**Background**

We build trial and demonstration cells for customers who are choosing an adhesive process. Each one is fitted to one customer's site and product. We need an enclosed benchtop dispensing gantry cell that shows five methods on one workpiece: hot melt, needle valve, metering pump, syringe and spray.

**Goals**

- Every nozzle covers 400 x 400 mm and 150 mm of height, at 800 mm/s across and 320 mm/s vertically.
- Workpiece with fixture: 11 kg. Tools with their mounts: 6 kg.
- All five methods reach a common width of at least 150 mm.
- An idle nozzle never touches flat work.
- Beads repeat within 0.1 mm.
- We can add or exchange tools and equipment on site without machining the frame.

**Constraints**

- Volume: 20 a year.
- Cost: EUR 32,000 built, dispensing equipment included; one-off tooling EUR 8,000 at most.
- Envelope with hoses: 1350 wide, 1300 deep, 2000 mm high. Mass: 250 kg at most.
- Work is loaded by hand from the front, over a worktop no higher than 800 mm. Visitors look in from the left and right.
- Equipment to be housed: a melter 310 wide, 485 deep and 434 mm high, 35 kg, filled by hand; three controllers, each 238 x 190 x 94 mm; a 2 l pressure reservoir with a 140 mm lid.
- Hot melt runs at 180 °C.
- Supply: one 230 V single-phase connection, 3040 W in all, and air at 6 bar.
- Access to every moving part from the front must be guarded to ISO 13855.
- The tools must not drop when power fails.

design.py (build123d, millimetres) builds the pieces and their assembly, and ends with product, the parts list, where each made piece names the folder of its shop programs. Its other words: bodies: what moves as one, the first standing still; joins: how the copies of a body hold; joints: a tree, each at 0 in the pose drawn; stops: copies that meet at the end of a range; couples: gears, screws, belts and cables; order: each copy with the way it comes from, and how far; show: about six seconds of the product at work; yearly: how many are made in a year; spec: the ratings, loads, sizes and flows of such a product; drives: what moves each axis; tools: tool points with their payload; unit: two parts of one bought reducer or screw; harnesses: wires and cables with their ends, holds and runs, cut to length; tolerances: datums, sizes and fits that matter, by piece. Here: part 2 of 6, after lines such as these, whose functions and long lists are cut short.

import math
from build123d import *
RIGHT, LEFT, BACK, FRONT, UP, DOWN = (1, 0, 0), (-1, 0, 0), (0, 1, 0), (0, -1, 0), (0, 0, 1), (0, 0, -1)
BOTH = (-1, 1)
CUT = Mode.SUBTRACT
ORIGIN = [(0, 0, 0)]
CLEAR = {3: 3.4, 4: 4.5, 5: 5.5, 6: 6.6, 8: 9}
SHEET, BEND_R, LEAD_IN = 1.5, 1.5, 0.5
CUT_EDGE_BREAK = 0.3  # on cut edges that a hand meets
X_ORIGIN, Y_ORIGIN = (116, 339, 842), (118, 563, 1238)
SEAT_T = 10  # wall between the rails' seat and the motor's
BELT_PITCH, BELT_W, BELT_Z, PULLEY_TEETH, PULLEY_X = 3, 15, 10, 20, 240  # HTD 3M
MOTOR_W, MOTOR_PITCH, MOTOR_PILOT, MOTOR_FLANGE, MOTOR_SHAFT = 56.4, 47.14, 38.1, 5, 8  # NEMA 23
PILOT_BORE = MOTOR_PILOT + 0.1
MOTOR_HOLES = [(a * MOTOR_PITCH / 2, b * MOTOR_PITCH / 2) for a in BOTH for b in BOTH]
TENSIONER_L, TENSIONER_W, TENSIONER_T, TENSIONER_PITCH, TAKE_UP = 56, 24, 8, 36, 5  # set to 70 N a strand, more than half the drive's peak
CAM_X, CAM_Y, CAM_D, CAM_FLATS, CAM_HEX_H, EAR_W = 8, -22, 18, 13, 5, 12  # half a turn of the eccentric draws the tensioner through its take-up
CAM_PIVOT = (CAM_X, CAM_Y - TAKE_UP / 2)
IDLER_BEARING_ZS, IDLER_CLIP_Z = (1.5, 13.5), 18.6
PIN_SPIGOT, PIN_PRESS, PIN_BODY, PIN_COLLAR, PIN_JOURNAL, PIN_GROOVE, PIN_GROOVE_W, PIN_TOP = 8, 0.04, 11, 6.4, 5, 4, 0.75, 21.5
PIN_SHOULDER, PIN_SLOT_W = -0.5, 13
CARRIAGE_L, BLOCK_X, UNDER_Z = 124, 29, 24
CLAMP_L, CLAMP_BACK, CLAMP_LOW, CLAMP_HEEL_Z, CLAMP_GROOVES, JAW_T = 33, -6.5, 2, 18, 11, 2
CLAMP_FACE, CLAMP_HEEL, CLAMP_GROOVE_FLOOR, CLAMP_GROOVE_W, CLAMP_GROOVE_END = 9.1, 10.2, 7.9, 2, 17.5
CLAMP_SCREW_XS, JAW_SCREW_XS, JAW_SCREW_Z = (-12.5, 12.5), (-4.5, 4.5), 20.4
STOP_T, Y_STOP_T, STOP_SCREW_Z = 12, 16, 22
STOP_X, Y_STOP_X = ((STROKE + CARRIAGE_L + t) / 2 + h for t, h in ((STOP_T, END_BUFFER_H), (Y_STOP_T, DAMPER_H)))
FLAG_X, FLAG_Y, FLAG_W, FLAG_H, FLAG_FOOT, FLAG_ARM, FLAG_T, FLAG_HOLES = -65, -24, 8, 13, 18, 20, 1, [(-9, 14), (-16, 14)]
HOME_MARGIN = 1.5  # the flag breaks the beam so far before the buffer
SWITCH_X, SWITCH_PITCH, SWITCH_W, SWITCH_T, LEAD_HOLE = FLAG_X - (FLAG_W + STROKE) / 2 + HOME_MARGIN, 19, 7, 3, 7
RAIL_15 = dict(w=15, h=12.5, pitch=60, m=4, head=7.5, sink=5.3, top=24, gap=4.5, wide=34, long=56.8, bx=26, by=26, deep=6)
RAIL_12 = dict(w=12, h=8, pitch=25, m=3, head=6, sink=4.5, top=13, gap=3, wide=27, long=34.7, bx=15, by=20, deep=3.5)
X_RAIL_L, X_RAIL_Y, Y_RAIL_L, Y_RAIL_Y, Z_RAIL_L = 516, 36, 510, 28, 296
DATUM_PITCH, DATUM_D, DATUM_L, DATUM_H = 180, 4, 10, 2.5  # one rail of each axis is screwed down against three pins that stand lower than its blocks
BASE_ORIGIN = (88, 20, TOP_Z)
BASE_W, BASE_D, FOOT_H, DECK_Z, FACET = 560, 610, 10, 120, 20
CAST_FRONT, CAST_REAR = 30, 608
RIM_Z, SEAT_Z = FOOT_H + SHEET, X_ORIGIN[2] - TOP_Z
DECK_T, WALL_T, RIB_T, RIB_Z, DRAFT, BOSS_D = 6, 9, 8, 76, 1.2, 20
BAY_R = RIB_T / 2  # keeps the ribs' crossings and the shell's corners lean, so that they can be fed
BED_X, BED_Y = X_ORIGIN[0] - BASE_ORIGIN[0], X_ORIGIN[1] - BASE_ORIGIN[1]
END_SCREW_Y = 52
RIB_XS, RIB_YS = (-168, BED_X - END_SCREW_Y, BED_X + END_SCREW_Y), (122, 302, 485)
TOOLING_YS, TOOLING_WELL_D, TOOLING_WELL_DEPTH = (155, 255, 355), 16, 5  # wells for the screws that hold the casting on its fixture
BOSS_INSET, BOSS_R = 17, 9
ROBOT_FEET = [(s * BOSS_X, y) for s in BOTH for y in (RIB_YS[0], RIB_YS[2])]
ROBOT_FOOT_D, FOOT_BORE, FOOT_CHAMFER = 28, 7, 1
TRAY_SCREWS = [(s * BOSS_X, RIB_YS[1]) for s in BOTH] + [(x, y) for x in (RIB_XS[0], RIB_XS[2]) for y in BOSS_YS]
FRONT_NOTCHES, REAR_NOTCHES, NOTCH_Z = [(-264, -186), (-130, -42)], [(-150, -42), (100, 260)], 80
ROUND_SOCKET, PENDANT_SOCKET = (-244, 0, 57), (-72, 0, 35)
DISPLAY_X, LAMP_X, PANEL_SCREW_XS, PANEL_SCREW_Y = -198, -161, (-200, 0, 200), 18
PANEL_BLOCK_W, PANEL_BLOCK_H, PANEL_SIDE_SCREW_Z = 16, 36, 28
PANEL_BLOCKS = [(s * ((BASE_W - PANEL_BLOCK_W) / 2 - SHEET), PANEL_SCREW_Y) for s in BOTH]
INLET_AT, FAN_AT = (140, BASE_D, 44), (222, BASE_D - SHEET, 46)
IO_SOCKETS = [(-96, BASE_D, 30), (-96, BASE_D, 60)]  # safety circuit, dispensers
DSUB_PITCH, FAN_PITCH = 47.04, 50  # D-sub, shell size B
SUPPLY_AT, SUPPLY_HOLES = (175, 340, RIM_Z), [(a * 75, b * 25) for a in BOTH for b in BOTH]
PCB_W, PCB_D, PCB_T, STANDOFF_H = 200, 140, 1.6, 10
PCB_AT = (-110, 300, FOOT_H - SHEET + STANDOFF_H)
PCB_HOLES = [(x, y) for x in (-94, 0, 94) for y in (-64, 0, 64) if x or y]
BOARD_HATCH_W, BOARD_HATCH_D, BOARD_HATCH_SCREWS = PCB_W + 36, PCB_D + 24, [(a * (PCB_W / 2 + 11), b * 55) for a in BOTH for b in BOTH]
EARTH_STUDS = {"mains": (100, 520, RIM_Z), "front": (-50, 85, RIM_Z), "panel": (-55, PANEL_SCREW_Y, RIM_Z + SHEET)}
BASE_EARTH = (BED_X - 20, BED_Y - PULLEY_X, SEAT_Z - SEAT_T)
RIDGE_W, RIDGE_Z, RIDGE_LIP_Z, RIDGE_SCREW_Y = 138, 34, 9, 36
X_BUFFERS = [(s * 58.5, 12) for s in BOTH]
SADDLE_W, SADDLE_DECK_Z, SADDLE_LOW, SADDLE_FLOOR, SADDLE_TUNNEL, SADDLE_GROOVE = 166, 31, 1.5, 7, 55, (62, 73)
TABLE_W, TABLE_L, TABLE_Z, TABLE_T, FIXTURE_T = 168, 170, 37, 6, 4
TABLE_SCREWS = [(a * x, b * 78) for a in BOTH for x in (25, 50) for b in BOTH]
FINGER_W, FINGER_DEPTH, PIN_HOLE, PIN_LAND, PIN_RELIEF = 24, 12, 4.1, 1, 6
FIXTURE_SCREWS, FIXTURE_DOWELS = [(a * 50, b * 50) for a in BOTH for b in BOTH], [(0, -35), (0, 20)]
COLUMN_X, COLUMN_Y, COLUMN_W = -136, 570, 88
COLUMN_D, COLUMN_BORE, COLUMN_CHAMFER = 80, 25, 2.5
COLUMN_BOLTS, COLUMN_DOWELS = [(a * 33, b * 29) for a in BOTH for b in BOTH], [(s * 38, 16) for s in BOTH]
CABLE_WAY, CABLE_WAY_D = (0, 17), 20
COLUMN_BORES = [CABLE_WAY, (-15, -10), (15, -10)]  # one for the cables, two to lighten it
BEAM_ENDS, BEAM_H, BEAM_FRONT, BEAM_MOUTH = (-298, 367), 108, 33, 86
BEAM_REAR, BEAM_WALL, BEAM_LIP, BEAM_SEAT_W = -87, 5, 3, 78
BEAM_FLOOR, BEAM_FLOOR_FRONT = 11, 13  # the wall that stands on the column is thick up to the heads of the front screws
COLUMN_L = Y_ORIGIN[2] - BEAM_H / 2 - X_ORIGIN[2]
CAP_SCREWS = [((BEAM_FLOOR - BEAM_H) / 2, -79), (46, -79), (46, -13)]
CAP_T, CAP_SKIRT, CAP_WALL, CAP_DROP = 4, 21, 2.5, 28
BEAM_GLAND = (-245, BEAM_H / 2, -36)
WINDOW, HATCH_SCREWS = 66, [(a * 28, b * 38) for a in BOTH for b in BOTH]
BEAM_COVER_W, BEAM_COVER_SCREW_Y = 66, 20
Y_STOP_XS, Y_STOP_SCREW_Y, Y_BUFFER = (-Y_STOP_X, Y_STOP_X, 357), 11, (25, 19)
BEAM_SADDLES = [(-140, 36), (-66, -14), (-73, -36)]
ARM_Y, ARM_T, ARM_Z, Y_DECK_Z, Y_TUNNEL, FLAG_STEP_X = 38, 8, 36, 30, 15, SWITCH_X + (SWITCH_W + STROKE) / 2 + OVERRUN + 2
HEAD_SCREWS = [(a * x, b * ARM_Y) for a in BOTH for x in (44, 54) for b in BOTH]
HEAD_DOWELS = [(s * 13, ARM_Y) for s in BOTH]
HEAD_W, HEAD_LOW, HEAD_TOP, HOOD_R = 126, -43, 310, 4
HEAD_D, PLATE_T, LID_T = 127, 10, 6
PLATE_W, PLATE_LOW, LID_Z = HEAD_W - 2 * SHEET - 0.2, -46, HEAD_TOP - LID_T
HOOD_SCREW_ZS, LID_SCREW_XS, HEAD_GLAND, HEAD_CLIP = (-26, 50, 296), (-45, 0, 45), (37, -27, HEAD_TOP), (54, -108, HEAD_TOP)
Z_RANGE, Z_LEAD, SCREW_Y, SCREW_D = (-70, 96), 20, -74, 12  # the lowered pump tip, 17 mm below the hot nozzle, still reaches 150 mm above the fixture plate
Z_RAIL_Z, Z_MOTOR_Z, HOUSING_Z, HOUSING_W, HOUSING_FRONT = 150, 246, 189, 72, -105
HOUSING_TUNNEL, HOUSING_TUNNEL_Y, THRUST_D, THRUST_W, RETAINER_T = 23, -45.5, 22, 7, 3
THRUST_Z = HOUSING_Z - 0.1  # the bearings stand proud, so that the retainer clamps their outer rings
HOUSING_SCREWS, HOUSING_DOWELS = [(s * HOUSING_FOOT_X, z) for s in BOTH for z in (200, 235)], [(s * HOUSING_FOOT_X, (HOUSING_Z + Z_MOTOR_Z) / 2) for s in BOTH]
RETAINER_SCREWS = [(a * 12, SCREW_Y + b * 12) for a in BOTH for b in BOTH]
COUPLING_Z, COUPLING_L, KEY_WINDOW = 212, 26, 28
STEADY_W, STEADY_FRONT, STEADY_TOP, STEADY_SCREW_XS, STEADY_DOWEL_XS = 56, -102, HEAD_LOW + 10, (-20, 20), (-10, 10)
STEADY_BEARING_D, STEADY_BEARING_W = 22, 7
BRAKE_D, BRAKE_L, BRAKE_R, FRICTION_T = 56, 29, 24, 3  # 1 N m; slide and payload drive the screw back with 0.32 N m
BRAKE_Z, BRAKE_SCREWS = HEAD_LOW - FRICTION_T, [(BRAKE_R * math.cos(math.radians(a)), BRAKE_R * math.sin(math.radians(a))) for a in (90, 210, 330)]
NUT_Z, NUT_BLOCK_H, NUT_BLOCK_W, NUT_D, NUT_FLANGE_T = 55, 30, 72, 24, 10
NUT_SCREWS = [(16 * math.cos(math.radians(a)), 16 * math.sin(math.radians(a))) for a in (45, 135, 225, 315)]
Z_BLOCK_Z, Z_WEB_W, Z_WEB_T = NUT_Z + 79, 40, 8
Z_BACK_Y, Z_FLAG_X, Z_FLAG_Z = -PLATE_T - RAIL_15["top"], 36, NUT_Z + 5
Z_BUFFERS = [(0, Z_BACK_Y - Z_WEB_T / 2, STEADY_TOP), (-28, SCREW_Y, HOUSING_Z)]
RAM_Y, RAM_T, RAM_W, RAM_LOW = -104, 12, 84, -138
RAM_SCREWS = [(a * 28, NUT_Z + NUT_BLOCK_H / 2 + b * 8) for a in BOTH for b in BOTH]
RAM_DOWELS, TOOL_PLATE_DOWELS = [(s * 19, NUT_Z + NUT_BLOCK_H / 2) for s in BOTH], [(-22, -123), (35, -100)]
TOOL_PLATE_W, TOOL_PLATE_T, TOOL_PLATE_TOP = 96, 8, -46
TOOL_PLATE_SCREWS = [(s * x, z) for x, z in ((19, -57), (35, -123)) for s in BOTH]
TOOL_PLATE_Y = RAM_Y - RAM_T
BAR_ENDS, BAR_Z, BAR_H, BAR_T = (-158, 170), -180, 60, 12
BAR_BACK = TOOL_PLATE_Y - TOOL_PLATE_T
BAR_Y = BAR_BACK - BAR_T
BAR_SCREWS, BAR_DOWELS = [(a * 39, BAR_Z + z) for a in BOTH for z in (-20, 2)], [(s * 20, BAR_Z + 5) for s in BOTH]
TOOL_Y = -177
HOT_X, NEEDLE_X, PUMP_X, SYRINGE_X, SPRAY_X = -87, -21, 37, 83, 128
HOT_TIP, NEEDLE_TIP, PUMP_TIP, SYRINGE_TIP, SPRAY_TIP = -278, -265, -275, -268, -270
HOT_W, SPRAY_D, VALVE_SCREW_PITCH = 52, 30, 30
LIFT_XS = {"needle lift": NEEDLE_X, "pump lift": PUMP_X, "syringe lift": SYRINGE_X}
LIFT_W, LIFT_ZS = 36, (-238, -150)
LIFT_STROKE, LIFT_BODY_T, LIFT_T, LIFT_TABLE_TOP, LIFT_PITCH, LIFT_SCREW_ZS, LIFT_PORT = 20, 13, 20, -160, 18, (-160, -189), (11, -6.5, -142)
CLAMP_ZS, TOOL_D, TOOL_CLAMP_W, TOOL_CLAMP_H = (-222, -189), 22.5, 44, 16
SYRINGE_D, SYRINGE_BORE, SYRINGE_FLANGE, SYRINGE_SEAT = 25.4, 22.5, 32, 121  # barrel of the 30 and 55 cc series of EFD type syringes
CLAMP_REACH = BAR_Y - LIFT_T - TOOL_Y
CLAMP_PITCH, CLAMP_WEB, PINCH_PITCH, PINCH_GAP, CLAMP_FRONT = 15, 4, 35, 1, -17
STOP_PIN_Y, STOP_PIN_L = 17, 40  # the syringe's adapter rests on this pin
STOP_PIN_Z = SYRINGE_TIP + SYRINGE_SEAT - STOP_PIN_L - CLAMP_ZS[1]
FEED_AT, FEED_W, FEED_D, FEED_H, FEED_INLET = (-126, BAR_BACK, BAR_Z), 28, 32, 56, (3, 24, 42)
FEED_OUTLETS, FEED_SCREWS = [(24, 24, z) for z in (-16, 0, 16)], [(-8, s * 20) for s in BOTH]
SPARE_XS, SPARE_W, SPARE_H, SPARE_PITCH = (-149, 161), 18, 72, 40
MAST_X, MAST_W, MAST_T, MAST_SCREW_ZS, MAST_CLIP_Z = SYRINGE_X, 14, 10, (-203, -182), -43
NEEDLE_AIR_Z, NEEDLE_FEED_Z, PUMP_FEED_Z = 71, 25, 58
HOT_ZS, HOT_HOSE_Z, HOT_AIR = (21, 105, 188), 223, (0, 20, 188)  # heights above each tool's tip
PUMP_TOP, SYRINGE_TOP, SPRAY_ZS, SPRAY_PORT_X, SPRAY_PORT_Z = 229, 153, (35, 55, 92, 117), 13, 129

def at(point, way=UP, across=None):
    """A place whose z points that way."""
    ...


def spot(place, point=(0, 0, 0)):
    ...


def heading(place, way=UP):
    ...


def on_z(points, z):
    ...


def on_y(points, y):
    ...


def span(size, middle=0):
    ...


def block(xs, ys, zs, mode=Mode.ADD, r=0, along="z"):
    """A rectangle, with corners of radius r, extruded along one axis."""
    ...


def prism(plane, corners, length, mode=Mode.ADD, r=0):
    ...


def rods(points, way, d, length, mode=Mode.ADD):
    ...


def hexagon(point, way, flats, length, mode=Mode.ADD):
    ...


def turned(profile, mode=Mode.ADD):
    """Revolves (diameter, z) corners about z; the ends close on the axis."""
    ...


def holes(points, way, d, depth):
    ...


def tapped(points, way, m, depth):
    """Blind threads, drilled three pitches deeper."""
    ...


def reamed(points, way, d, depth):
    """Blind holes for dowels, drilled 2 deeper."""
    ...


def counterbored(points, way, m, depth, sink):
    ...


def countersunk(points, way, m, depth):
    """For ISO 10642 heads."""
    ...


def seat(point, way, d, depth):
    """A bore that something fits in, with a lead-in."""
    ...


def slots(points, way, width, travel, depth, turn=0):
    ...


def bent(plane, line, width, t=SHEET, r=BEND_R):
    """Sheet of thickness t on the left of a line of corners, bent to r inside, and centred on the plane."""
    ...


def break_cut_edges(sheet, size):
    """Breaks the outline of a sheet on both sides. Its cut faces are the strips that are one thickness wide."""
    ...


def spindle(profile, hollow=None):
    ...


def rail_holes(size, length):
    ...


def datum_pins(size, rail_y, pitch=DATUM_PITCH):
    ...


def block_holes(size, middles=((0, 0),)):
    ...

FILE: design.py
def make_tensioner():
    (x0, x1), (y0, y1), face, tip = span(TENSIONER_L), span(TENSIONER_W), CAM_X - CAM_D / 2, CAM_PIVOT[1] - 5
    with BuildPart() as plate:
        prism(Plane.XY.offset(-TENSIONER_T), [(x0, y0), (face - EAR_W, y0), (face - EAR_W, tip), (face, tip), (face, y0), (x1, y0), (x1, y1), (x0, y1)], TENSIONER_T, r=4)
        holes(ORIGIN, DOWN, PIN_SPIGOT, TENSIONER_T)
        slots([(x, 0, 0) for x in span(TENSIONER_PITCH)], DOWN, CLEAR[5], TAKE_UP, TENSIONER_T)
    return plate.part


def make_tension_eccentric():
    with BuildPart() as cam:
        rods([(CAM_X, CAM_Y, 0)], DOWN, CAM_D, TENSIONER_T)
        hexagon((CAM_X, CAM_Y, -TENSIONER_T), DOWN, CAM_FLATS, CAM_HEX_H)
        holes(on_z([CAM_PIVOT], 0), DOWN, CLEAR[4], TENSIONER_T + CAM_HEX_H)
    return cam.part


def make_idler_pin():
    spigot, low, collar = PIN_SPIGOT + PIN_PRESS, -SEAT_T - TENSIONER_T, IDLER_BEARING_ZS[0]
    with BuildPart() as pin:
        turned([(spigot - 1, low), (spigot, low + 1), (spigot, -SEAT_T), (PIN_BODY, -SEAT_T), (PIN_BODY, PIN_SHOULDER), (PIN_COLLAR, PIN_SHOULDER), (PIN_COLLAR, collar),
                (PIN_JOURNAL, collar), (PIN_JOURNAL, IDLER_CLIP_Z), (PIN_GROOVE, IDLER_CLIP_Z), (PIN_GROOVE, IDLER_CLIP_Z + PIN_GROOVE_W),  # DIN 6799 groove
                (PIN_JOURNAL, IDLER_CLIP_Z + PIN_GROOVE_W), (PIN_JOURNAL, PIN_TOP - 0.5), (PIN_JOURNAL - 1, PIN_TOP)])
    return pin.part


def make_idler_clip():
    with BuildPart() as clip:
        rods(ORIGIN, UP, 9, 0.7)
        holes(ORIGIN, UP, PIN_GROOVE, 0.7)
        block((0, 5), span(3.3), (0, 0.7), CUT)
    return clip.part


def make_belt_clamp():
    with BuildPart() as clamp:
        block(span(CLAMP_L), (CLAMP_BACK, CLAMP_FACE), (CLAMP_LOW, UNDER_Z))
        block(span(CLAMP_L), (CLAMP_FACE, CLAMP_HEEL), (CLAMP_HEEL_Z, UNDER_Z))
        grooves = [((k - CLAMP_GROOVES // 2) * BELT_PITCH, CLAMP_HEEL, CLAMP_GROOVE_END / 2) for k in range(CLAMP_GROOVES)]
        slots(grooves, FRONT, CLAMP_GROOVE_W, CLAMP_GROOVE_END, CLAMP_HEEL - CLAMP_GROOVE_FLOOR, 90)  # take the belt's teeth
        tapped([(x, 0, UNDER_Z) for x in CLAMP_SCREW_XS], DOWN, 4, 12)
        tapped([(x, CLAMP_HEEL, JAW_SCREW_Z) for x in JAW_SCREW_XS], FRONT, 3, 8)
    return clamp.part


def make_belt_plate():
    with BuildPart() as plate:
        block(span(CLAMP_L), (CLAMP_HEEL, CLAMP_HEEL + JAW_T), (CLAMP_LOW, UNDER_Z - 0.3), r=1, along="y")
        holes([(x, CLAMP_HEEL, JAW_SCREW_Z) for x in JAW_SCREW_XS], BACK, 3.2, JAW_T)
    return plate.part


def make_home_flag():
    with BuildPart() as flag:
        bent(Plane.YZ, [(-FLAG_T / 2, FLAG_H), (-FLAG_T / 2, 0), (FLAG_FOOT, 0)], FLAG_W, FLAG_T, FLAG_T)
        block((-FLAG_ARM, 0), (FLAG_FOOT - FLAG_W, FLAG_FOOT), (0, FLAG_T))
        holes(on_z(FLAG_HOLES, 0), UP, CLEAR[3], FLAG_T)
    return flag.part


def make_home_switch():
    with BuildPart() as switch:
        block(span(SWITCH_W), span(25), (0, SWITCH_T), r=2)
        block(span(SWITCH_W), span(12.6), (0, 18))
        block(span(SWITCH_W), span(5), (9, 18), CUT)
        holes([(0, y, 0) for y in span(SWITCH_PITCH)], UP, 3.2, SWITCH_T)
    return switch.part


def belt_axis_holes(place, size, length, rail_y):
    """What a belt axis needs in the wall that carries it."""
    def through(points, d):
        holes([spot(place, (x, y, 0)) for x, y in points], DOWN, d, SEAT_T)

    through([(PULLEY_X, 0)], PILOT_BORE)
    through([(PULLEY_X + x, y) for x, y in MOTOR_HOLES], 4)
    through([(x, 0) for x in span(TENSIONER_PITCH, -PULLEY_X)], 5)
    through([(CAM_PIVOT[0] - PULLEY_X, CAM_PIVOT[1])], 4)
    through(datum_pins(size, rail_y), DATUM_D)
    through([(SWITCH_X, y) for y in span(SWITCH_PITCH, FLAG_Y)], 3)
    through([(SWITCH_X, FLAG_Y)], LEAD_HOLE)
    through([(x, s * rail_y) for x in rail_holes(size, length) for s in BOTH], size["m"])
    slots([spot(place, (-PULLEY_X, 0, 0))], DOWN, PIN_SLOT_W, TAKE_UP, SEAT_T, place.orientation.Z)


# ---------------------------------------------------------------- base and table

BED = at((BED_X, BED_Y, SEAT_Z), UP, BACK)
COLUMN_ON_BASE = (COLUMN_X - BASE_ORIGIN[0], COLUMN_Y - BASE_ORIGIN[1])
TOOLING_HOLES = [(BED_X, y) for y in TOOLING_YS] + [(COLUMN_ON_BASE[0] + COLUMN_BORES[2][0], COLUMN_ON_BASE[1] + COLUMN_BORES[2][1])]
RIDGE_L = 2 * STOP_X + STOP_T
# machined pads: middle, width, length, corner radius
TOP_PADS = [((BED_X, BED_Y), RIDGE_W - 4, RIDGE_L - 4, 3), (COLUMN_ON_BASE, COLUMN_W, COLUMN_D, 4)]
UNDER_PADS = [((BED_X, BED_Y + PULLEY_X), 62, 62, 11), ((BED_X, BED_Y - PULLEY_X), 62, 60, 11), (COLUMN_ON_BASE, COLUMN_W - 4, COLUMN_D - 4, 11)]


def base_casting(stock=0):
    """The ribbed shell as cast, with so much stock on the pads and the rim."""
    rim, ceiling = RIM_Z - stock, DECK_Z - DECK_T
    xs = (WALL_T - RIB_T / 2 - BASE_W / 2, *RIB_XS, BASE_W / 2 - WALL_T + RIB_T / 2)
    ys = (CAST_FRONT + WALL_T - RIB_T / 2, *RIB_YS, CAST_REAR - WALL_T + RIB_T / 2)
    middle, depth = (0, (CAST_FRONT + CAST_REAR) / 2), CAST_REAR - CAST_FRONT
    bays = []
    for x0, x1 in zip(xs, xs[1:]):
        for y0, y1 in zip(ys, ys[1:]):
            with BuildPart() as bay:
                drafted(((x0 + x1) / 2, (y0 + y1) / 2), x1 - x0 - RIB_T, y1 - y0 - RIB_T, BAY_R, ceiling, 0, grow=1)
                fillet(bay.edges().group_by(Axis.Z)[-1], 3)
            bays.append(bay.part)
    with BuildPart() as shell:
        drafted(middle, BASE_W, depth, 4, DECK_Z, rim)
        add(bays, mode=CUT)
        drafted(middle, BASE_W - 42, depth - 42, 8, RIB_Z, 0, 1, CUT)  # the ribs end above the electronics
        for notches, y in ((FRONT_NOTCHES, CAST_FRONT), (REAR_NOTCHES, CAST_REAR)):
            for x0, x1 in notches:
                drafted(((x0 + x1) / 2, y), x1 - x0, 38, 2, NOTCH_Z, 0, 1, CUT)
        for x, y in ROBOT_FEET + TRAY_SCREWS:  # each boss runs into its wall at full width, and leaves no wedge of sand
            if y in RIB_YS:
                drafted((math.copysign(BASE_W / 2, x), y), BOSS_D + 2 * BOSS_INSET, BOSS_D, BOSS_R, ceiling + 1, rim)
            else:
                drafted((x, y + math.copysign(BOSS_INSET, y - middle[1])), BOSS_D, BOSS_D + 2 * BOSS_INSET, BOSS_R, ceiling + 1, rim)
        drafted(middle, BASE_W, depth, 4, DECK_Z, rim, mode=Mode.INTERSECT)
        for pad in TOP_PADS:
            drafted(*pad, DECK_Z, SEAT_Z + stock)
        for pad in UNDER_PADS:
            drafted(*pad, ceiling + 1, SEAT_Z - SEAT_T - stock)
        for y in TOOLING_YS:
            drafted((BED_X, y), 30, 30, 12, ceiling + 1, ceiling - TOOLING_WELL_DEPTH)
    return shell.part


def drafted(middle, w, length, r, root, tip, grow=-1, mode=Mode.ADD):
    """A rounded rectangle from its root to its tip; metal narrows that way, and a hollow grows."""
    plane = Plane(at((*middle, root), UP if tip > root else DOWN))
    with BuildPart() as pad:
        with BuildSketch(plane):
            RectangleRounded(w, length, r)
        extrude(amount=abs(tip - root))
        draft(pad.faces().filter_by(Axis.X)[0], plane, -grow * DRAFT)
    add(pad.part, mode=mode)


def make_base():
    def under_column(points):
        return [(COLUMN_ON_BASE[0] + x, COLUMN_ON_BASE[1] + y, SEAT_Z) for x, y in points]

    with BuildPart() as base:
        add(base_casting())
        belt_axis_holes(BED, RAIL_15, X_RAIL_L, X_RAIL_Y)
        tapped([spot(BED, (a * STOP_X, b * END_SCREW_Y, 0)) for a in BOTH for b in BOTH], DOWN, 4, 10)
        holes(under_column(COLUMN_BOLTS), DOWN, CLEAR[8], SEAT_T)
        holes(on_z(TOOLING_HOLES, SEAT_Z), DOWN, CLEAR[6], 2 * SEAT_T)
        holes(on_z(TOOLING_HOLES, SEAT_Z), DOWN, TOOLING_WELL_D, TOOLING_WELL_DEPTH)
        with Locations(*on_z(TOOLING_HOLES, SEAT_Z - TOOLING_WELL_DEPTH)):
            Cone(1, TOOLING_WELL_D / 2, 0.6 * (TOOLING_WELL_D / 2 - 1), align=(Align.CENTER, Align.CENTER, Align.MAX), mode=CUT)  # the drill's point
        holes(under_column(COLUMN_DOWELS), DOWN, 6, SEAT_T)
        holes(under_column([CABLE_WAY]), DOWN, CABLE_WAY_D, SEAT_T)
        holes([BASE_EARTH], UP, 4, SEAT_T)
        tapped(on_z(ROBOT_FEET + TRAY_SCREWS, RIM_Z), UP, 6, 14)
    return base.part


def dsub_cutout(point, way):
    x, y, z = point
    block(span(40, x), (y, y + way[1] * SHEET), span(11.5, z), CUT, 2, "y")
    holes([(u, y, z) for u in span(DSUB_PITCH, x)], way, 3.2, SHEET)


FAN_SCREWS = [(x, z) for x in span(FAN_PITCH, FAN_AT[0]) for z in span(FAN_PITCH, FAN_AT[2])]
SUPPLY, BOARD_HATCH = at(SUPPLY_AT, UP, BACK), Pos(*PCB_AT[:2], FOOT_H)
TRAY_HATCHES = [at((BED_X, BED_Y + s * PULLEY_X, FOOT_H), UP, BACK) for s in BOTH]


def make_tray():
    with BuildPart() as tray:
        bent(Plane.YZ, [(4, FOOT_H), (BASE_D, FOOT_H), (BASE_D, DECK_Z - 2)], BASE_W - 6)
        holes(on_z(ROBOT_FEET + TRAY_SCREWS, FOOT_H), UP, 7, SHEET)
        holes([(x, PANEL_SCREW_Y, RIM_Z) for x in PANEL_SCREW_XS] + on_z(PANEL_BLOCKS, RIM_Z) + [spot(SUPPLY, (x, y, 0)) for x, y in SUPPLY_HOLES], DOWN, CLEAR[4], SHEET)
        holes([EARTH_STUDS["mains"], EARTH_STUDS["front"]], DOWN, 4, SHEET)
        for place, w, length, screws, d in [(BOARD_HATCH, PCB_W + 8, PCB_D + 8, BOARD_HATCH_SCREWS, 5.4)] + [(place, WINDOW, WINDOW, HATCH_SCREWS, 4.2) for place in TRAY_HATCHES]:
            block(span(w, place.position.X), span(length, place.position.Y), (FOOT_H, RIM_Z), CUT, 6)
            holes([spot(place, point) for point in on_z(screws, 0)], UP, d, SHEET)
        slots([(-20 + 12 * k, 150, FOOT_H) for k in range(12)], UP, 4, 50, SHEET, 90)  # air inlet
        holes(on_y(FAN_SCREWS, BASE_D), FRONT, CLEAR[4], SHEET)
        for step, length in ((-21, 26), (-14, 40), (-7, 48), (0, 50), (7, 48), (14, 40), (21, 26)):  # fan grille
            slots([(FAN_AT[0], BASE_D, FAN_AT[2] + step)], FRONT, 4, length, SHEET)
        block(span(47.5, INLET_AT[0]), (BASE_D - SHEET, BASE_D), span(27.5, INLET_AT[2]), CUT, 1, "y")  # IEC C14 inlet with switch
        for socket in IO_SOCKETS:
            dsub_cutout(socket, FRONT)
    return tray.part


def make_board_hatch():
    with BuildPart() as hatch:
        block(span(BOARD_HATCH_W), span(BOARD_HATCH_D), (-SHEET, 0), r=6)
        holes(on_z(BOARD_HATCH_SCREWS, 0), DOWN, CLEAR[4], SHEET)
        holes(on_z(PCB_HOLES, 0), DOWN, 4.2, SHEET)
    return hatch.part


FACET_WAY = (0, -math.sqrt(0.5), math.sqrt(0.5))
DISPLAY, LAMP = (at((x, FACET / 2, DECK_Z - FACET / 2), FACET_WAY) for x in (DISPLAY_X, LAMP_X))


def make_front_panel(edge_break=CUT_EDGE_BREAK):
    rear, crease, half, bend = CAST_FRONT - 0.5, DECK_Z - FACET, BASE_W / 2, SHEET + BEND_R
    low, high = RIM_Z + bend + 1.5, crease - 3
    with BuildPart() as panel:
        bent(Plane.YZ, [(rear, DECK_Z), (FACET, DECK_Z), (0, crease), (0, RIM_Z), (rear, RIM_Z)], BASE_W - 2 * bend - 2)
        bent(Plane.XY.offset((low + high) / 2), [(-half, rear), (-half, 0), (half, 0), (half, rear)], high - low)
        for x in (-half, half - SHEET):  # the side flanges follow the facet
            prism(Plane.YZ.offset(x), [(5, high), (rear, high), (rear, DECK_Z), (FACET, DECK_Z), (5, crease + 5)], SHEET)
        break_cut_edges(panel, edge_break)
        holes([(x, PANEL_SCREW_Y, RIM_Z) for x in PANEL_SCREW_XS], UP, 5.4, SHEET)
        holes(on_z(PANEL_BLOCKS, RIM_Z), UP, CLEAR[4], SHEET)
        holes([(-half, PANEL_SCREW_Y, RIM_Z + SHEET + PANEL_SIDE_SCREW_Z)], RIGHT, CLEAR[4], BASE_W)
        holes([EARTH_STUDS["panel"]], DOWN, 4, SHEET)
        holes([ROUND_SOCKET], BACK, 20.2, SHEET)
        dsub_cutout(PENDANT_SOCKET, BACK)
        with Locations(DISPLAY):
            Box(45, 14, 4, mode=CUT)
        with Locations(LAMP):
            Cylinder(4, 4, mode=CUT)
    return panel.part


def make_panel_block():
    """Joins a side flange of the front panel to the tray."""
    with BuildPart() as corner:
        block(span(PANEL_BLOCK_W), span(PANEL_BLOCK_W), (0, PANEL_BLOCK_H))
        tapped(ORIGIN, UP, 4, 11)
        holes([(-PANEL_BLOCK_W / 2, 0, PANEL_SIDE_SCREW_Z)], RIGHT, 4, PANEL_BLOCK_W)
    return corner.part


def make_robot_foot():
    return spindle([(ROBOT_FOOT_D, 0), (ROBOT_FOOT_D, FOOT_H - FOOT_CHAMFER), (ROBOT_FOOT_D - 2 * FOOT_CHAMFER, FOOT_H)], [(FOOT_BORE, 0), (FOOT_BORE, FOOT_H)])


def make_end_block():
    top = RIDGE_Z - SHEET
    with BuildPart() as end:
        block(span(STOP_T), span(RIDGE_W - 4), (0, top))
        fillet(end.edges().filter_by(Axis.X).group_by(Axis.Z)[-1], 2)
        counterbored([(0, s * END_SCREW_Y, top) for s in BOTH], DOWN, 4, top, top - STOP_SCREW_Z)
        tapped([(0, s * RIDGE_SCREW_Y, top) for s in BOTH], DOWN, 3, 8)
        holes([(-STOP_T / 2, y, z) for y, z in X_BUFFERS], RIGHT, 4, STOP_T)
    return end.part


def make_ridge_cover(edge_break=CUT_EDGE_BREAK):
    half = RIDGE_W / 2
    with BuildPart() as cover:
        bent(Plane.YZ, [(half, RIDGE_LIP_Z), (half, RIDGE_Z), (-half, RIDGE_Z), (-half, RIDGE_LIP_Z)], RIDGE_L)
        break_cut_edges(cover, edge_break)
        holes([(a * STOP_X, b * RIDGE_SCREW_Y, RIDGE_Z) for a in BOTH for b in BOTH], DOWN, 3.8, SHEET)
    return cover.part


X_BLOCKS = [(a * BLOCK_X, b * X_RAIL_Y) for a in BOTH for b in BOTH]
Y_BLOCKS = [(a * BLOCK_X, b * Y_RAIL_Y) for a in BOTH for b in BOTH]
X_DATUM_PINS, Y_DATUM_PINS = datum_pins(RAIL_15, X_RAIL_Y), datum_pins(RAIL_12, Y_RAIL_Y)
BLOCK_SCREW_Z = {"X": 26.6, "Y": 26}


def carriage_holes(deck):
    countersunk([(x, 0, deck) for x in CLAMP_SCREW_XS], DOWN, 4, deck - UNDER_Z)
    holes([(FLAG_X - x, FLAG_Y + y, deck) for x, y in FLAG_HOLES], DOWN, 3, deck - UNDER_Z)


def make_saddle():
    length = span(CARRIAGE_L)
    with BuildPart() as saddle:
        block(length, span(SADDLE_W), (SADDLE_LOW, TABLE_Z))
        block(length, span(2 * SADDLE_TUNNEL), (0, UNDER_Z), CUT)
        block(length, span(2 * SADDLE_GROOVE[1]), (SADDLE_DECK_Z, TABLE_Z), CUT)
        for s in BOTH:  # the cover's lips hang in these grooves
            block(length, [s * y for y in SADDLE_GROOVE], (SADDLE_FLOOR, TABLE_Z), CUT)
        counterbored(on_z(block_holes(RAIL_15, X_BLOCKS), SADDLE_DECK_Z), DOWN, 4, SADDLE_DECK_Z - UNDER_Z, SADDLE_DECK_Z - BLOCK_SCREW_Z["X"])
        carriage_holes(SADDLE_DECK_Z)
        tapped(on_z(TABLE_SCREWS, TABLE_Z), DOWN, 4, 9)
    return saddle.part


def make_table():
    with BuildPart() as table:
        block(span(TABLE_L), span(TABLE_W), (0, TABLE_T), r=3)
        for y in span(TABLE_W):
            block(span(FINGER_W), span(2 * FINGER_DEPTH, y), (0, TABLE_T), CUT, 8)
        countersunk(on_z(TABLE_SCREWS, TABLE_T), DOWN, 4, TABLE_T)
        holes(on_z(FIXTURE_SCREWS, 0), UP, 5, TABLE_T)
        holes(on_z(FIXTURE_DOWELS, 0), UP, 4, TABLE_T)
    return table.part


def make_fixture_plate():
    with BuildPart() as plate:
        block(span(TABLE_L), span(TABLE_W), (0, FIXTURE_T), r=3)
        countersunk(on_z(FIXTURE_SCREWS, FIXTURE_T), DOWN, 5, FIXTURE_T)
        holes(on_z(FIXTURE_DOWELS, 0), UP, PIN_HOLE, FIXTURE_T)
        holes(on_z(FIXTURE_DOWELS, 0), UP, PIN_RELIEF, FIXTURE_T - PIN_LAND)
    return plate.part


# ---------------------------------------------------------------- column and beam

def make_column():
    with BuildPart() as column:
        block(span(COLUMN_W), span(COLUMN_D), (0, COLUMN_L))
        chamfer(column.edges().filter_by(Axis.Z), COLUMN_CHAMFER)
        holes(on_z(COLUMN_BORES, 0), UP, COLUMN_BORE, COLUMN_L)
        for z, way in ((0, UP), (COLUMN_L, DOWN)):
            tapped(on_z(COLUMN_BOLTS, z), way, 8, 18)
            reamed(on_z(COLUMN_DOWELS, z), way, 6, 12)
    return column.part


def beam_section(stock=0):
    """A closed box for the motor and wires behind the web, and an open channel for the guides before it."""
    inside = BEAM_H - 2 * BEAM_WALL
    low = (Align.CENTER, Align.MIN)
    with BuildSketch() as box:
        with Locations(((BEAM_FLOOR - BEAM_WALL) / 2, BEAM_REAR + BEAM_WALL)):
            Rectangle(BEAM_H - BEAM_WALL - BEAM_FLOOR, -SEAT_T - BEAM_REAR - BEAM_WALL, align=low)
        with Locations(*CAP_SCREWS):
            Rectangle(10, 10, mode=CUT)
        fillet(box.vertices(), 2)
    with BuildSketch() as section:
        with Locations((0, BEAM_REAR)):
            RectangleRounded(BEAM_H, BEAM_FRONT - BEAM_REAR, 2, align=low)
        add(box.sketch, mode=CUT)
        with Locations((0, -1)):
            Rectangle(inside, BEAM_FRONT - BEAM_LIP + 1, align=low, mode=CUT)
            Rectangle(BEAM_MOUTH, BEAM_FRONT + 1, align=low, mode=CUT)
            Rectangle(BEAM_SEAT_W, 1 + stock, align=low)
        with Locations(((BEAM_FLOOR - BEAM_H) / 2, -1)):
            Rectangle(BEAM_FLOOR, BEAM_FLOOR_FRONT + 1, align=low)
    return section.sketch


def over_column(points, y):
    return [(COLUMN_X + a - Y_ORIGIN[0], y, Y_ORIGIN[1] - COLUMN_Y - b) for a, b in points]


def make_beam():
    half = BEAM_H / 2
    with BuildPart() as beam:
        extrude(Plane.YZ.offset(BEAM_ENDS[0]) * beam_section(), amount=BEAM_ENDS[1] - BEAM_ENDS[0], dir=RIGHT)
        belt_axis_holes(Location(), RAIL_12, Y_RAIL_L, Y_RAIL_Y)
        holes(on_z(Y_STOP_SCREWS, 0), DOWN, 5, SEAT_T)
        holes(on_z(BEAM_SADDLES, BEAM_REAR), UP, 4, BEAM_WALL)
        for s in BOTH:
            block(span(WINDOW, s * PULLEY_X), span(WINDOW), (BEAM_REAR, BEAM_REAR + BEAM_WALL), CUT, 6)
            holes([(s * PULLEY_X + x, y, BEAM_REAR) for x, y in HATCH_SCREWS], UP, 3, BEAM_WALL + 1)
        holes(over_column(COLUMN_BOLTS, -half), BACK, CLEAR[8], BEAM_FLOOR)
        holes(over_column(COLUMN_DOWELS, -half), BACK, 6, BEAM_FLOOR)
        holes(over_column([CABLE_WAY], -half), BACK, CABLE_WAY_D, BEAM_FLOOR)
        holes(over_column(COLUMN_BOLTS, half), FRONT, 15, BEAM_WALL)  # the column's screws and their key pass here
        holes([BEAM_GLAND], FRONT, 20, BEAM_WALL)
        for x, way in zip(BEAM_ENDS, (RIGHT, LEFT)):
            tapped([(x, y, z) for y, z in CAP_SCREWS], way, 4, 10)
    return beam.part


def beam_cap(inward, drop):
    """A shell over the beam's end; without a drop it is open below, where the column stands."""
    half, front, rear = BEAM_H / 2 + 0.4, BEAM_FRONT + 2.2, BEAM_REAR - 0.4
    with BuildPart() as cap:
        block((-inward * CAP_T, inward * CAP_SKIRT), (0.5 - BEAM_H / 2 - drop, half + CAP_WALL), (rear - CAP_WALL, front + CAP_WALL), r=2, along="x")
        block((0, inward * CAP_SKIRT), (-half, half), (rear, front), CUT)
        if drop:
            block((0, inward * CAP_SKIRT), (CAP_WALL + 0.5 - BEAM_H / 2 - drop, -half - CAP_WALL), (rear, front), CUT)
        holes([(0, y, z) for y, z in CAP_SCREWS], (-inward, 0, 0), 4.8, CAP_T)
    return cap.part


def make_left_beam_cap():
    return beam_cap(1, 0)


def make_right_beam_cap():
    return beam_cap(-1, CAP_DROP)


def make_stop_block():
    top = BEAM_FRONT - SHEET
    with BuildPart() as stop:
        block(span(Y_STOP_T), span(BEAM_COVER_W), (0, top))
        counterbored([(0, s * Y_STOP_SCREW_Y, top) for s in BOTH], DOWN, 5, top, top - STOP_SCREW_Z)
        tapped([(0, s * BEAM_COVER_SCREW_Y, top) for s in BOTH], DOWN, 3, 8)
        holes([(-Y_STOP_T / 2, *Y_BUFFER)], RIGHT, 4, Y_STOP_T)
    return stop.part


BEAM_COVER_SCREWS = [(x, s * BEAM_COVER_SCREW_Y, BEAM_FRONT) for x in Y_STOP_XS[::2] for s in BOTH]
Y_STOP_SCREWS = [(x, s * Y_STOP_SCREW_Y) for x in Y_STOP_XS for s in BOTH]


def make_beam_cover():
    with BuildPart() as cover:
        block((BEAM_ENDS[0] + 1, BEAM_ENDS[1] - 1), span(BEAM_COVER_W), (BEAM_FRONT - SHEET, BEAM_FRONT), r=2)
        holes(BEAM_COVER_SCREWS, DOWN, 3.8, SHEET)
    return cover.part


def make_drive_hatch():
    with BuildPart() as hatch:
        block(span(WINDOW + 6), span(88), (-SHEET, 0), r=4)
        holes(on_z(HATCH_SCREWS, 0), DOWN, CLEAR[3], SHEET)
        slots([(0, 9 * k, 0) for k in range(-2, 3)], DOWN, 3, 40, SHEET)
    return hatch.part


def make_y_carriage():
    length, low = span(CARRIAGE_L), RAIL_12["top"]
    with BuildPart() as carriage:
        block(length, span(2 * ARM_Y + ARM_T), (low, ARM_Z))
        block(length, span(2 * ARM_Y - ARM_T), (Y_DECK_Z, ARM_Z), CUT)  # the beam's cover passes here
        block(length, span(2 * Y_TUNNEL), (low, UNDER_Z), CUT)  # and the belt and pulleys here
        block((length[0], FLAG_STEP_X), (-BEAM_H / 2, 0), (low, UNDER_Z), CUT)
        counterbored(on_z(block_holes(RAIL_12, Y_BLOCKS), ARM_Z), DOWN, 3, ARM_Z - low, ARM_Z - BLOCK_SCREW_Z["Y"])
        carriage_holes(Y_DECK_Z)
        tapped(on_z(HEAD_SCREWS, ARM_Z), DOWN, 4, 8)
        holes(on_z(HEAD_DOWELS, ARM_Z), DOWN, 4, ARM_Z - low)
    return carriage.part


# ---------------------------------------------------------------- head

Z_RAIL = at((0, -PLATE_T, Z_RAIL_Z), FRONT, UP)
Z_SWITCH = at((Z_FLAG_X, -PLATE_T, Z_FLAG_Z + Z_RANGE[1] + FLAG_W / 2 - HOME_MARGIN), FRONT, UP)
Z_FLAG = at((Z_FLAG_X, Z_BACK_Y, Z_FLAG_Z), BACK, DOWN)
Z_BLOCK_SCREWS = block_holes(RAIL_15, [(0, Z_BLOCK_Z + s * BLOCK_X) for s in BOTH])
STEADY_SCREWS, STEADY_DOWELS = ([(x, (HEAD_LOW + STEADY_TOP) / 2) for x in xs] for xs in (STEADY_SCREW_XS, STEADY_DOWEL_XS))
Z_DATUM_PINS = datum_pins(RAIL_15, 0, DATUM_PITCH / 2)

def make_head_plate():
    with BuildPart() as plate:
        block(span(PLATE_W), (-PLATE_T, 0), (PLATE_LOW, LID_Z))
        counterbored(on_y(HEAD_SCREWS, -PLATE_T), BACK, 4, PLATE_T, 4.4)
        holes(on_y(HEAD_DOWELS + HOUSING_DOWELS + STEADY_DOWELS, 0), FRONT, 4, PLATE_T)
        holes([spot(Z_RAIL, point) for point in on_z(Z_DATUM_PINS, 0)], BACK, DATUM_D, PLATE_T)
        holes([(x, 0, 0) for x in CLAMP_SCREW_XS], FRONT, 10, PLATE_T)  # the belt clamp's screws come out here when the Y belt is changed
        counterbored(on_y(HOUSING_SCREWS + STEADY_SCREWS, 0), FRONT, 5, PLATE_T, 5.4)
        holes([spot(Z_RAIL, (x, 0, 0)) for x in rail_holes(RAIL_15, Z_RAIL_L)], BACK, 4, PLATE_T)
        holes([spot(Z_SWITCH, (0, y, 0)) for y in span(SWITCH_PITCH)], BACK, 3, PLATE_T)
        tapped([(x, -PLATE_T / 2, LID_Z) for x in LID_SCREW_XS], DOWN, 4, 9)
        for s in BOTH:
            tapped([(s * PLATE_W / 2, -PLATE_T / 2, z) for z in HOOD_SCREW_ZS], (-s, 0, 0), 3, 8)
    return plate.part


def make_drive_housing():
    pair = THRUST_Z + 2 * THRUST_W - HOUSING_Z
    with BuildPart() as housing:
        block(span(HOUSING_W), (HOUSING_FRONT, -PLATE_T), (HOUSING_Z, Z_MOTOR_Z))
        fillet(housing.edges().filter_by(Axis.Z).group_by(Axis.Y)[0], 8)
        block(span(2 * HOUSING_TUNNEL), (HOUSING_TUNNEL_Y, 0), (HOUSING_Z, Z_MOTOR_Z), CUT)  # the carriage rises through here
        seat((0, SCREW_Y, Z_MOTOR_Z), DOWN, PILOT_BORE, Z_MOTOR_Z - HOUSING_Z - pair - 3)
        seat((0, SCREW_Y, HOUSING_Z), UP, THRUST_D, pair)
        holes([(0, SCREW_Y, HOUSING_Z)], UP, 18, pair + 3)
        holes([(0, HOUSING_FRONT, COUPLING_Z + COUPLING_L / 2)], BACK, KEY_WINDOW, SCREW_Y - HOUSING_FRONT)  # a straight key reaches both screws of the coupling
        tapped([(x, SCREW_Y + y, Z_MOTOR_Z) for x, y in MOTOR_HOLES], DOWN, 4, 9)
        tapped(on_z(RETAINER_SCREWS, HOUSING_Z), UP, 3, 7)
        tapped(Z_BUFFERS[1:], UP, 4, 7)
        tapped(on_y(HOUSING_SCREWS, -PLATE_T), FRONT, 5, 13)
        reamed(on_y(HOUSING_DOWELS, -PLATE_T), FRONT, 4, 8)
    return housing.part


def make_bearing_retainer():
    with BuildPart() as retainer:
        block(span(34), span(34, SCREW_Y), (-RETAINER_T, 0), r=5)
        holes([(0, SCREW_Y, 0)], DOWN, 18, RETAINER_T)
        holes(on_z(RETAINER_SCREWS, 0), DOWN, CLEAR[3], RETAINER_T)
    return retainer.part


def make_bearing_plate():
    t = STEADY_TOP - HEAD_LOW
    with BuildPart() as plate:
        block(span(STEADY_W), (STEADY_FRONT, -PLATE_T), (HEAD_LOW, STEADY_TOP))
        fillet(plate.edges().filter_by(Axis.Z).group_by(Axis.Y)[0], 8)
        seat((0, SCREW_Y, STEADY_TOP), DOWN, STEADY_BEARING_D, STEADY_BEARING_W + 0.5)  # 608, free to float
        holes([(0, SCREW_Y, STEADY_TOP)], DOWN, 18, t)
        holes([(x, SCREW_Y + y, STEADY_TOP) for x, y in BRAKE_SCREWS], DOWN, 3, t)
        holes(Z_BUFFERS[:1], DOWN, 4, t)
        tapped(on_y(STEADY_SCREWS, -PLATE_T), FRONT, 5, 13)
        reamed(on_y(STEADY_DOWELS, -PLATE_T), FRONT, 4, 8)
    return plate.part


def make_friction_plate():
    """The steel face that the brake's disc rubs on."""
    with BuildPart() as plate:
        rods(ORIGIN, UP, BRAKE_D + 1, FRICTION_T)
        holes(ORIGIN, UP, 18, FRICTION_T)
        holes(on_z(BRAKE_SCREWS, 0), UP, CLEAR[3], FRICTION_T)
    return plate.part


LOCK_NUT_Z, BRAKE_KEY_Z = THRUST_Z + 2 * THRUST_W, BRAKE_Z - 9


def make_ball_screw():
    with BuildPart() as screw:
        turned([(7, BRAKE_Z - 13), (8, BRAKE_Z - 12.5), (8, STEADY_TOP), (SCREW_D, STEADY_TOP), (SCREW_D, THRUST_Z),
                (8, THRUST_Z), (8, COUPLING_Z), (6, COUPLING_Z), (6, COUPLING_Z + 11.5), (5, COUPLING_Z + 12)])
        block((2.8, 4), span(1.98), (BRAKE_KEY_Z, BRAKE_KEY_Z + 8), CUT)  # DIN 6885 keyway, 2 P9
    return screw.part


def make_brake_key():
    with BuildPart() as key:
        block((2.8, 4.8), span(2), (0, 8))
    return key.part


def make_ball_nut():
    with BuildPart() as nut:
        rods(ORIGIN, DOWN, 40, NUT_FLANGE_T)
        block(span(40), span(30), (-NUT_FLANGE_T, 0), Mode.INTERSECT)
        turned([(NUT_D - 0.02, 0), (NUT_D - 0.02, NUT_BLOCK_H - 1), (NUT_D - 2, NUT_BLOCK_H)])
        holes([(0, 0, -NUT_FLANGE_T)], UP, SCREW_D + 0.2, NUT_FLANGE_T + NUT_BLOCK_H)
        holes(on_z(NUT_SCREWS, 0), DOWN, CLEAR[4], NUT_FLANGE_T)
    return nut.part


def make_bearing_lock_nut():
    with BuildPart() as nut:
        rods(ORIGIN, UP, 12, 3.2)
        hexagon((0, 0, 3.2), UP, 13, 3.8)
        holes(ORIGIN, UP, 8, 7)
    return nut.part


def make_coupling():
    with BuildPart() as coupling:
        turned([(25, 0), (25, 9), (20, 9), (20, COUPLING_L - 9), (25, COUPLING_L - 9), (25, COUPLING_L)])
        turned([(6, 0), (6, 9), (12, 9), (12, COUPLING_L - 9), (MOTOR_SHAFT, COUPLING_L - 9), (MOTOR_SHAFT, COUPLING_L)], CUT)
        for z in (0, COUPLING_L - 9):  # slit hubs, each with its own screw
            block((0, 13), span(1), (z, z + 9), CUT)
            holes([(7, -12.5, z + 4.5)], BACK, 5.5, 6)
            hexagon((7, -6.5, z + 4.5), BACK, 2.5, 2, CUT)
    return coupling.part


def make_brake_body():
    with BuildPart() as body:
        turned([(BRAKE_D - 1, -BRAKE_L), (BRAKE_D, 0.5 - BRAKE_L), (BRAKE_D, -8), (BRAKE_D - 1, -8), (BRAKE_D - 1, -5.1)])
        rods(on_z(BRAKE_SCREWS, 0), DOWN, 5.5, 8)
        holes(ORIGIN, DOWN, 15, BRAKE_L)
        holes(on_z(BRAKE_SCREWS, 0), DOWN, 3.2, BRAKE_L)
    return body.part


def make_brake_disc():
    with BuildPart() as disc:
        turned([(14, -10), (14, -5), (40.5, -5), (40.5, -0.1)])  # released
        holes(ORIGIN, DOWN, 8, 10)
        block((0, 5), span(2), (-10, 0), CUT)
    return disc.part


def make_z_carriage():
    with BuildPart() as carriage:
        block(span(NUT_BLOCK_W), (RAM_Y, Z_BACK_Y), (NUT_Z, NUT_Z + NUT_BLOCK_H))
        block(span(Z_WEB_W), (Z_BACK_Y - Z_WEB_T, Z_BACK_Y), (NUT_Z, Z_BLOCK_Z + 49))
        block(span(NUT_BLOCK_W), (Z_BACK_Y - Z_WEB_T, Z_BACK_Y), (NUT_Z - NUT_FLANGE_T, NUT_Z + NUT_BLOCK_H + 1))
        fillet([e for e in carriage.edges().filter_by(Axis.Y) if abs(abs(e.center().X) - Z_WEB_W / 2) < 0.1 and e.center().Z < Z_BLOCK_Z], 6)
        seat((0, SCREW_Y, NUT_Z), UP, NUT_D, NUT_BLOCK_H)
        tapped([(x, SCREW_Y + y, NUT_Z) for x, y in NUT_SCREWS], UP, 4, 12)
        holes(on_y(Z_BLOCK_SCREWS, Z_BACK_Y), FRONT, CLEAR[4], Z_WEB_T)
        tapped([spot(Z_FLAG, point) for point in on_z(FLAG_HOLES, 0)], FRONT, 3, 7)
        tapped(on_y(RAM_SCREWS, RAM_Y), BACK, 5, 12)
        reamed(on_y(RAM_DOWELS, RAM_Y), BACK, 4, 8)
    return carriage.part


def make_z_ram():
    with BuildPart() as ram:
        block(span(RAM_W), (TOOL_PLATE_Y, RAM_Y), (RAM_LOW, NUT_Z + NUT_BLOCK_H), r=3, along="y")
        counterbored(on_y(RAM_SCREWS, TOOL_PLATE_Y), BACK, 5, RAM_T, 5.4)
        holes(on_y(TOOL_PLATE_SCREWS, TOOL_PLATE_Y), BACK, 5, RAM_T)
        holes(on_y(RAM_DOWELS + TOOL_PLATE_DOWELS, TOOL_PLATE_Y), BACK, 4, RAM_T)
    return ram.part


def make_head_lid():
    with BuildPart() as lid:
        block(span(PLATE_W - 0.4), (SHEET + 0.3 - HEAD_D, 0), (LID_Z, HEAD_TOP))
        fillet(lid.edges().filter_by(Axis.Z).group_by(Axis.Y)[0], HOOD_R)
        countersunk([(x, -PLATE_T / 2, HEAD_TOP) for x in LID_SCREW_XS], DOWN, 4, LID_T)
        holes([HEAD_GLAND], DOWN, 20, LID_T)
        holes([HEAD_CLIP], DOWN, 4, LID_T)
    return lid.part


def make_head_hood():
    half = HEAD_W / 2
    with BuildPart() as hood:
        bent(Plane.XY.offset((HEAD_LOW + HEAD_TOP) / 2), [(-half, 0), (-half, -HEAD_D), (half, -HEAD_D), (half, 0)], HEAD_TOP - HEAD_LOW, r=HOOD_R)
        holes([(-half, -PLATE_T / 2, z) for z in HOOD_SCREW_ZS], RIGHT, 3.8, HEAD_W)
    return hood.part


# ---------------------------------------------------------------- tool bar

LIFT_THREADS, LIFT_TABLE_THREADS = ([(x, y, z) for x in span(pitch) for z in zs] for pitch, y, zs in ((LIFT_PITCH, 0, LIFT_SCREW_ZS), (CLAMP_PITCH, -LIFT_T, CLAMP_ZS)))
LIFT_SCREWS = [(middle + x, z) for middle in LIFT_XS.values() for x, _, z in LIFT_THREADS]
HOT_DOWELS = [(x, BAR_Z - 5) for x in span(28, HOT_X)]
SPARE_SCREWS = [(x, z) for x in SPARE_XS for z in span(SPARE_PITCH, BAR_Z)]
MAST_SCREWS = [(MAST_X, z) for z in MAST_SCREW_ZS]
HOT_SCREWS, SPRAY_SCREWS = ([(x, z) for z in span(VALVE_SCREW_PITCH, BAR_Z)] for x in (HOT_X, SPRAY_X))


def make_tool_plate():
    with BuildPart() as plate:
        block(span(TOOL_PLATE_W), (BAR_BACK, TOOL_PLATE_Y), (BAR_Z - BAR_H / 2, TOOL_PLATE_TOP), r=3, along="y")
        counterbored(on_y(TOOL_PLATE_SCREWS, BAR_BACK), BACK, 5, TOOL_PLATE_T, 5)
        holes(on_y(BAR_SCREWS, BAR_BACK), BACK, CLEAR[5], TOOL_PLATE_T)
        holes(on_y(BAR_DOWELS + TOOL_PLATE_DOWELS, BAR_BACK), BACK, 4, TOOL_PLATE_T)
    return plate.part


def make_tool_bar():
    with BuildPart() as bar:
        block(BAR_ENDS, (BAR_Y, BAR_BACK), span(BAR_H, BAR_Z), r=3, along="y")
        holes(on_y(BAR_SCREWS + SPARE_SCREWS, BAR_Y), BACK, 5, BAR_T)
        counterbored(on_y(LIFT_SCREWS, BAR_BACK), FRONT, 4, BAR_T, BAR_T / 2)
        holes(on_y(HOT_SCREWS + SPRAY_SCREWS, BAR_Y), BACK, CLEAR[5], BAR_T)
        holes(on_y(BAR_DOWELS + HOT_DOWELS + MAST_SCREWS + [(FEED_AT[0] + x, BAR_Z + z) for x, z in FEED_SCREWS], BAR_Y), BACK, 4, BAR_T)
    return bar.part


def lift_runner(low, play, mode=Mode.ADD):
    """The table's T-shaped runner, or its track in the body."""
    top = LIFT_TABLE_TOP - 8
    block(span(8 + play), (-LIFT_BODY_T - 1, -8), (low, top), mode)
    block(span(20 + play), span(3 + play, -9), (low, top), mode)


def make_lift_body():
    with BuildPart() as body:
        block(span(LIFT_W), (-LIFT_BODY_T, 0), LIFT_ZS, r=2, along="y")
        lift_runner(LIFT_ZS[0] + 6, 0.1, CUT)
        rods([LIFT_PORT], DOWN, 7, LIFT_PORT[2] - LIFT_ZS[1])
        holes([LIFT_PORT], DOWN, 2, 20)
        holes(LIFT_THREADS, FRONT, 4, 7)
    return body.part


def make_lift_table():
    with BuildPart() as table:
        block(span(LIFT_W), (-LIFT_T, -LIFT_BODY_T - 0.05), (LIFT_ZS[0], LIFT_TABLE_TOP), r=2, along="y")
        holes(LIFT_TABLE_THREADS, BACK, 4, LIFT_T - LIFT_BODY_T)
        lift_runner(LIFT_ZS[0] + 6 + LIFT_STROKE, 0)
    return table.part


def make_tool_clamp(bore=TOOL_D):
    height = span(TOOL_CLAMP_H)
    with BuildPart() as clamp:
        block(span(TOOL_CLAMP_W), (PINCH_GAP / 2, CLAMP_REACH), height)
        holes([(0, 0, height[0])], UP, bore, TOOL_CLAMP_H)
        counterbored([(x, 0, 0) for x in span(CLAMP_PITCH)], BACK, 4, CLAMP_REACH, CLAMP_REACH - CLAMP_WEB)
        tapped([(x, PINCH_GAP / 2, 0) for x in span(PINCH_PITCH)], BACK, 4, 11)
    return clamp.part


def make_clamp_cap(bore=TOOL_D):
    height = span(TOOL_CLAMP_H)
    with BuildPart() as cap:
        block(span(TOOL_CLAMP_W), (CLAMP_FRONT, -PINCH_GAP / 2), height)
        holes([(0, 0, height[0])], UP, bore, TOOL_CLAMP_H)
        holes([(x, 0, 0) for x in span(PINCH_PITCH)], FRONT, CLEAR[4], -CLAMP_FRONT)
    return cap.part


def make_syringe_clamp():
    with BuildPart() as clamp:
        add(make_tool_clamp(SYRINGE_D))
        reamed([(0, STOP_PIN_Y, TOOL_CLAMP_H / 2)], DOWN, 4, TOOL_CLAMP_H / 2 - STOP_PIN_Z)
    return clamp.part


def make_syringe_cap():
    return make_clamp_cap(SYRINGE_D)


def valve_spacer(width, depth, dowels=()):
    with BuildPart() as spacer:
        block(span(width), (-depth, 0), span(48), r=4, along="y")
        holes([(0, 0, z) for z in span(VALVE_SCREW_PITCH)] + list(dowels), FRONT, CLEAR[5], depth)
    return spacer.part


def make_heat_spacer():
    return valve_spacer(44, BAR_Y - TOOL_Y - HOT_W / 2, [(x - HOT_X, 0, z - BAR_Z) for x, z in HOT_DOWELS])


def make_valve_spacer():
    return valve_spacer(30, BAR_Y - TOOL_Y - SPRAY_D / 2)


def make_spare_mount():
    with BuildPart() as mount:
        block(span(SPARE_W), (-12, 0), span(SPARE_H), r=4, along="y")
        counterbored([(0, -12, z) for z in span(SPARE_PITCH)], BACK, 5, 12, 5.4)
        holes(ORIGIN, FRONT, 6, 12)
    return mount.part


def make_feed_manifold():
    with BuildPart() as manifold:
        block(span(FEED_W), (0, FEED_D), span(FEED_H), r=3, along="y")
        rods([FEED_INLET], DOWN, 14, FEED_INLET[2] - FEED_H / 2)
        rods(FEED_OUTLETS, LEFT, 11, FEED_OUTLETS[0][0] - FEED_W / 2)
        for _, _, z in FEED_OUTLETS:  # the stopcocks' handles, open
            rods([(7, FEED_D, z)], BACK, 8, 3)
            block((0, 14), (FEED_D + 3, FEED_D + 9), span(3, z), r=1, along="y")
        holes([FEED_INLET], DOWN, 6, FEED_INLET[2] + 21)
        holes(FEED_OUTLETS, LEFT, 4, FEED_OUTLETS[0][0] - FEED_INLET[0])
        holes(on_y(FEED_SCREWS, 0), BACK, CLEAR[4], FEED_D)
    return manifold.part


def make_loom_mast():
    with BuildPart() as mast:
        block(span(MAST_W, MAST_X), (BAR_BACK, BAR_BACK + MAST_T), (MAST_SCREW_ZS[0] - 8, MAST_CLIP_Z + 8), r=4, along="y")
        holes(on_y(MAST_SCREWS, BAR_BACK), BACK, CLEAR[4], MAST_T)
        holes([(MAST_X, BAR_BACK, MAST_CLIP_Z)], BACK, 4, MAST_T)
    return mast.part


# ---------------------------------------------------------------- the five tools, each about its tip

HOT_THREADS = [(0, HOT_W / 2, z - HOT_TIP) for _, z in HOT_SCREWS]
SPRAY_THREADS = [(0, SPRAY_D / 2, z - SPRAY_TIP) for _, z in SPRAY_SCREWS]
HEATERS = [(s * 16, -12, HOT_ZS[1] - 60) for s in BOTH]
PORT_R, PORT_DEPTH, PORT_BORE, HOT_THREAD_DEPTH = 8.5, 4.5, 2.8, 13
SPRAY_AIR = (SPRAY_PORT_X, 0, SPRAY_ZS[-1])
NEEDLE_AIR_PORT = at((PORT_R, 0, NEEDLE_AIR_Z), RIGHT, UP)
NEEDLE_FEED_PORT, PUMP_FEED_PORT = at((PORT_R, 0, NEEDLE_FEED_Z), RIGHT, BACK), at((-PORT_R, 0, PUMP_FEED_Z), LEFT, BACK)


def port(place):
    """A spot-faced M5 port, drilled through to the middle."""
    holes([spot(place)], heading(place), 9, 5)
    holes([spot(place)], heading(place, DOWN), 5, PORT_DEPTH)
    holes([spot(place)], heading(place, DOWN), PORT_BORE, PORT_R)


def make_hot_valve_block():
    low, high = HOT_ZS[:2]
    with BuildPart() as body:
        block(span(HOT_W), span(HOT_W), (low, high), r=4)
        block(span(HOT_W), span(HOT_W), (low + 20, low + 21), CUT)  # seam of the seat plate
        block(span(HOT_W - 2), span(HOT_W - 2), (low + 20, low + 21), r=3)
        turned([(3, 0), (12, 4), (18, 4), (18, low)])
        hexagon((0, 0, 4), UP, 22, 14)
        turned([(1, 0), (1, low), (8, low + 4), (8, high)], CUT)
        holes(HEATERS, UP, 10, 60)
        holes(HOT_THREADS[:1], FRONT, 5, HOT_THREAD_DEPTH)
        holes([(x - HOT_X, HOT_W / 2, z - HOT_TIP) for x, z in HOT_DOWELS], FRONT, 4, 7)
    return body.part
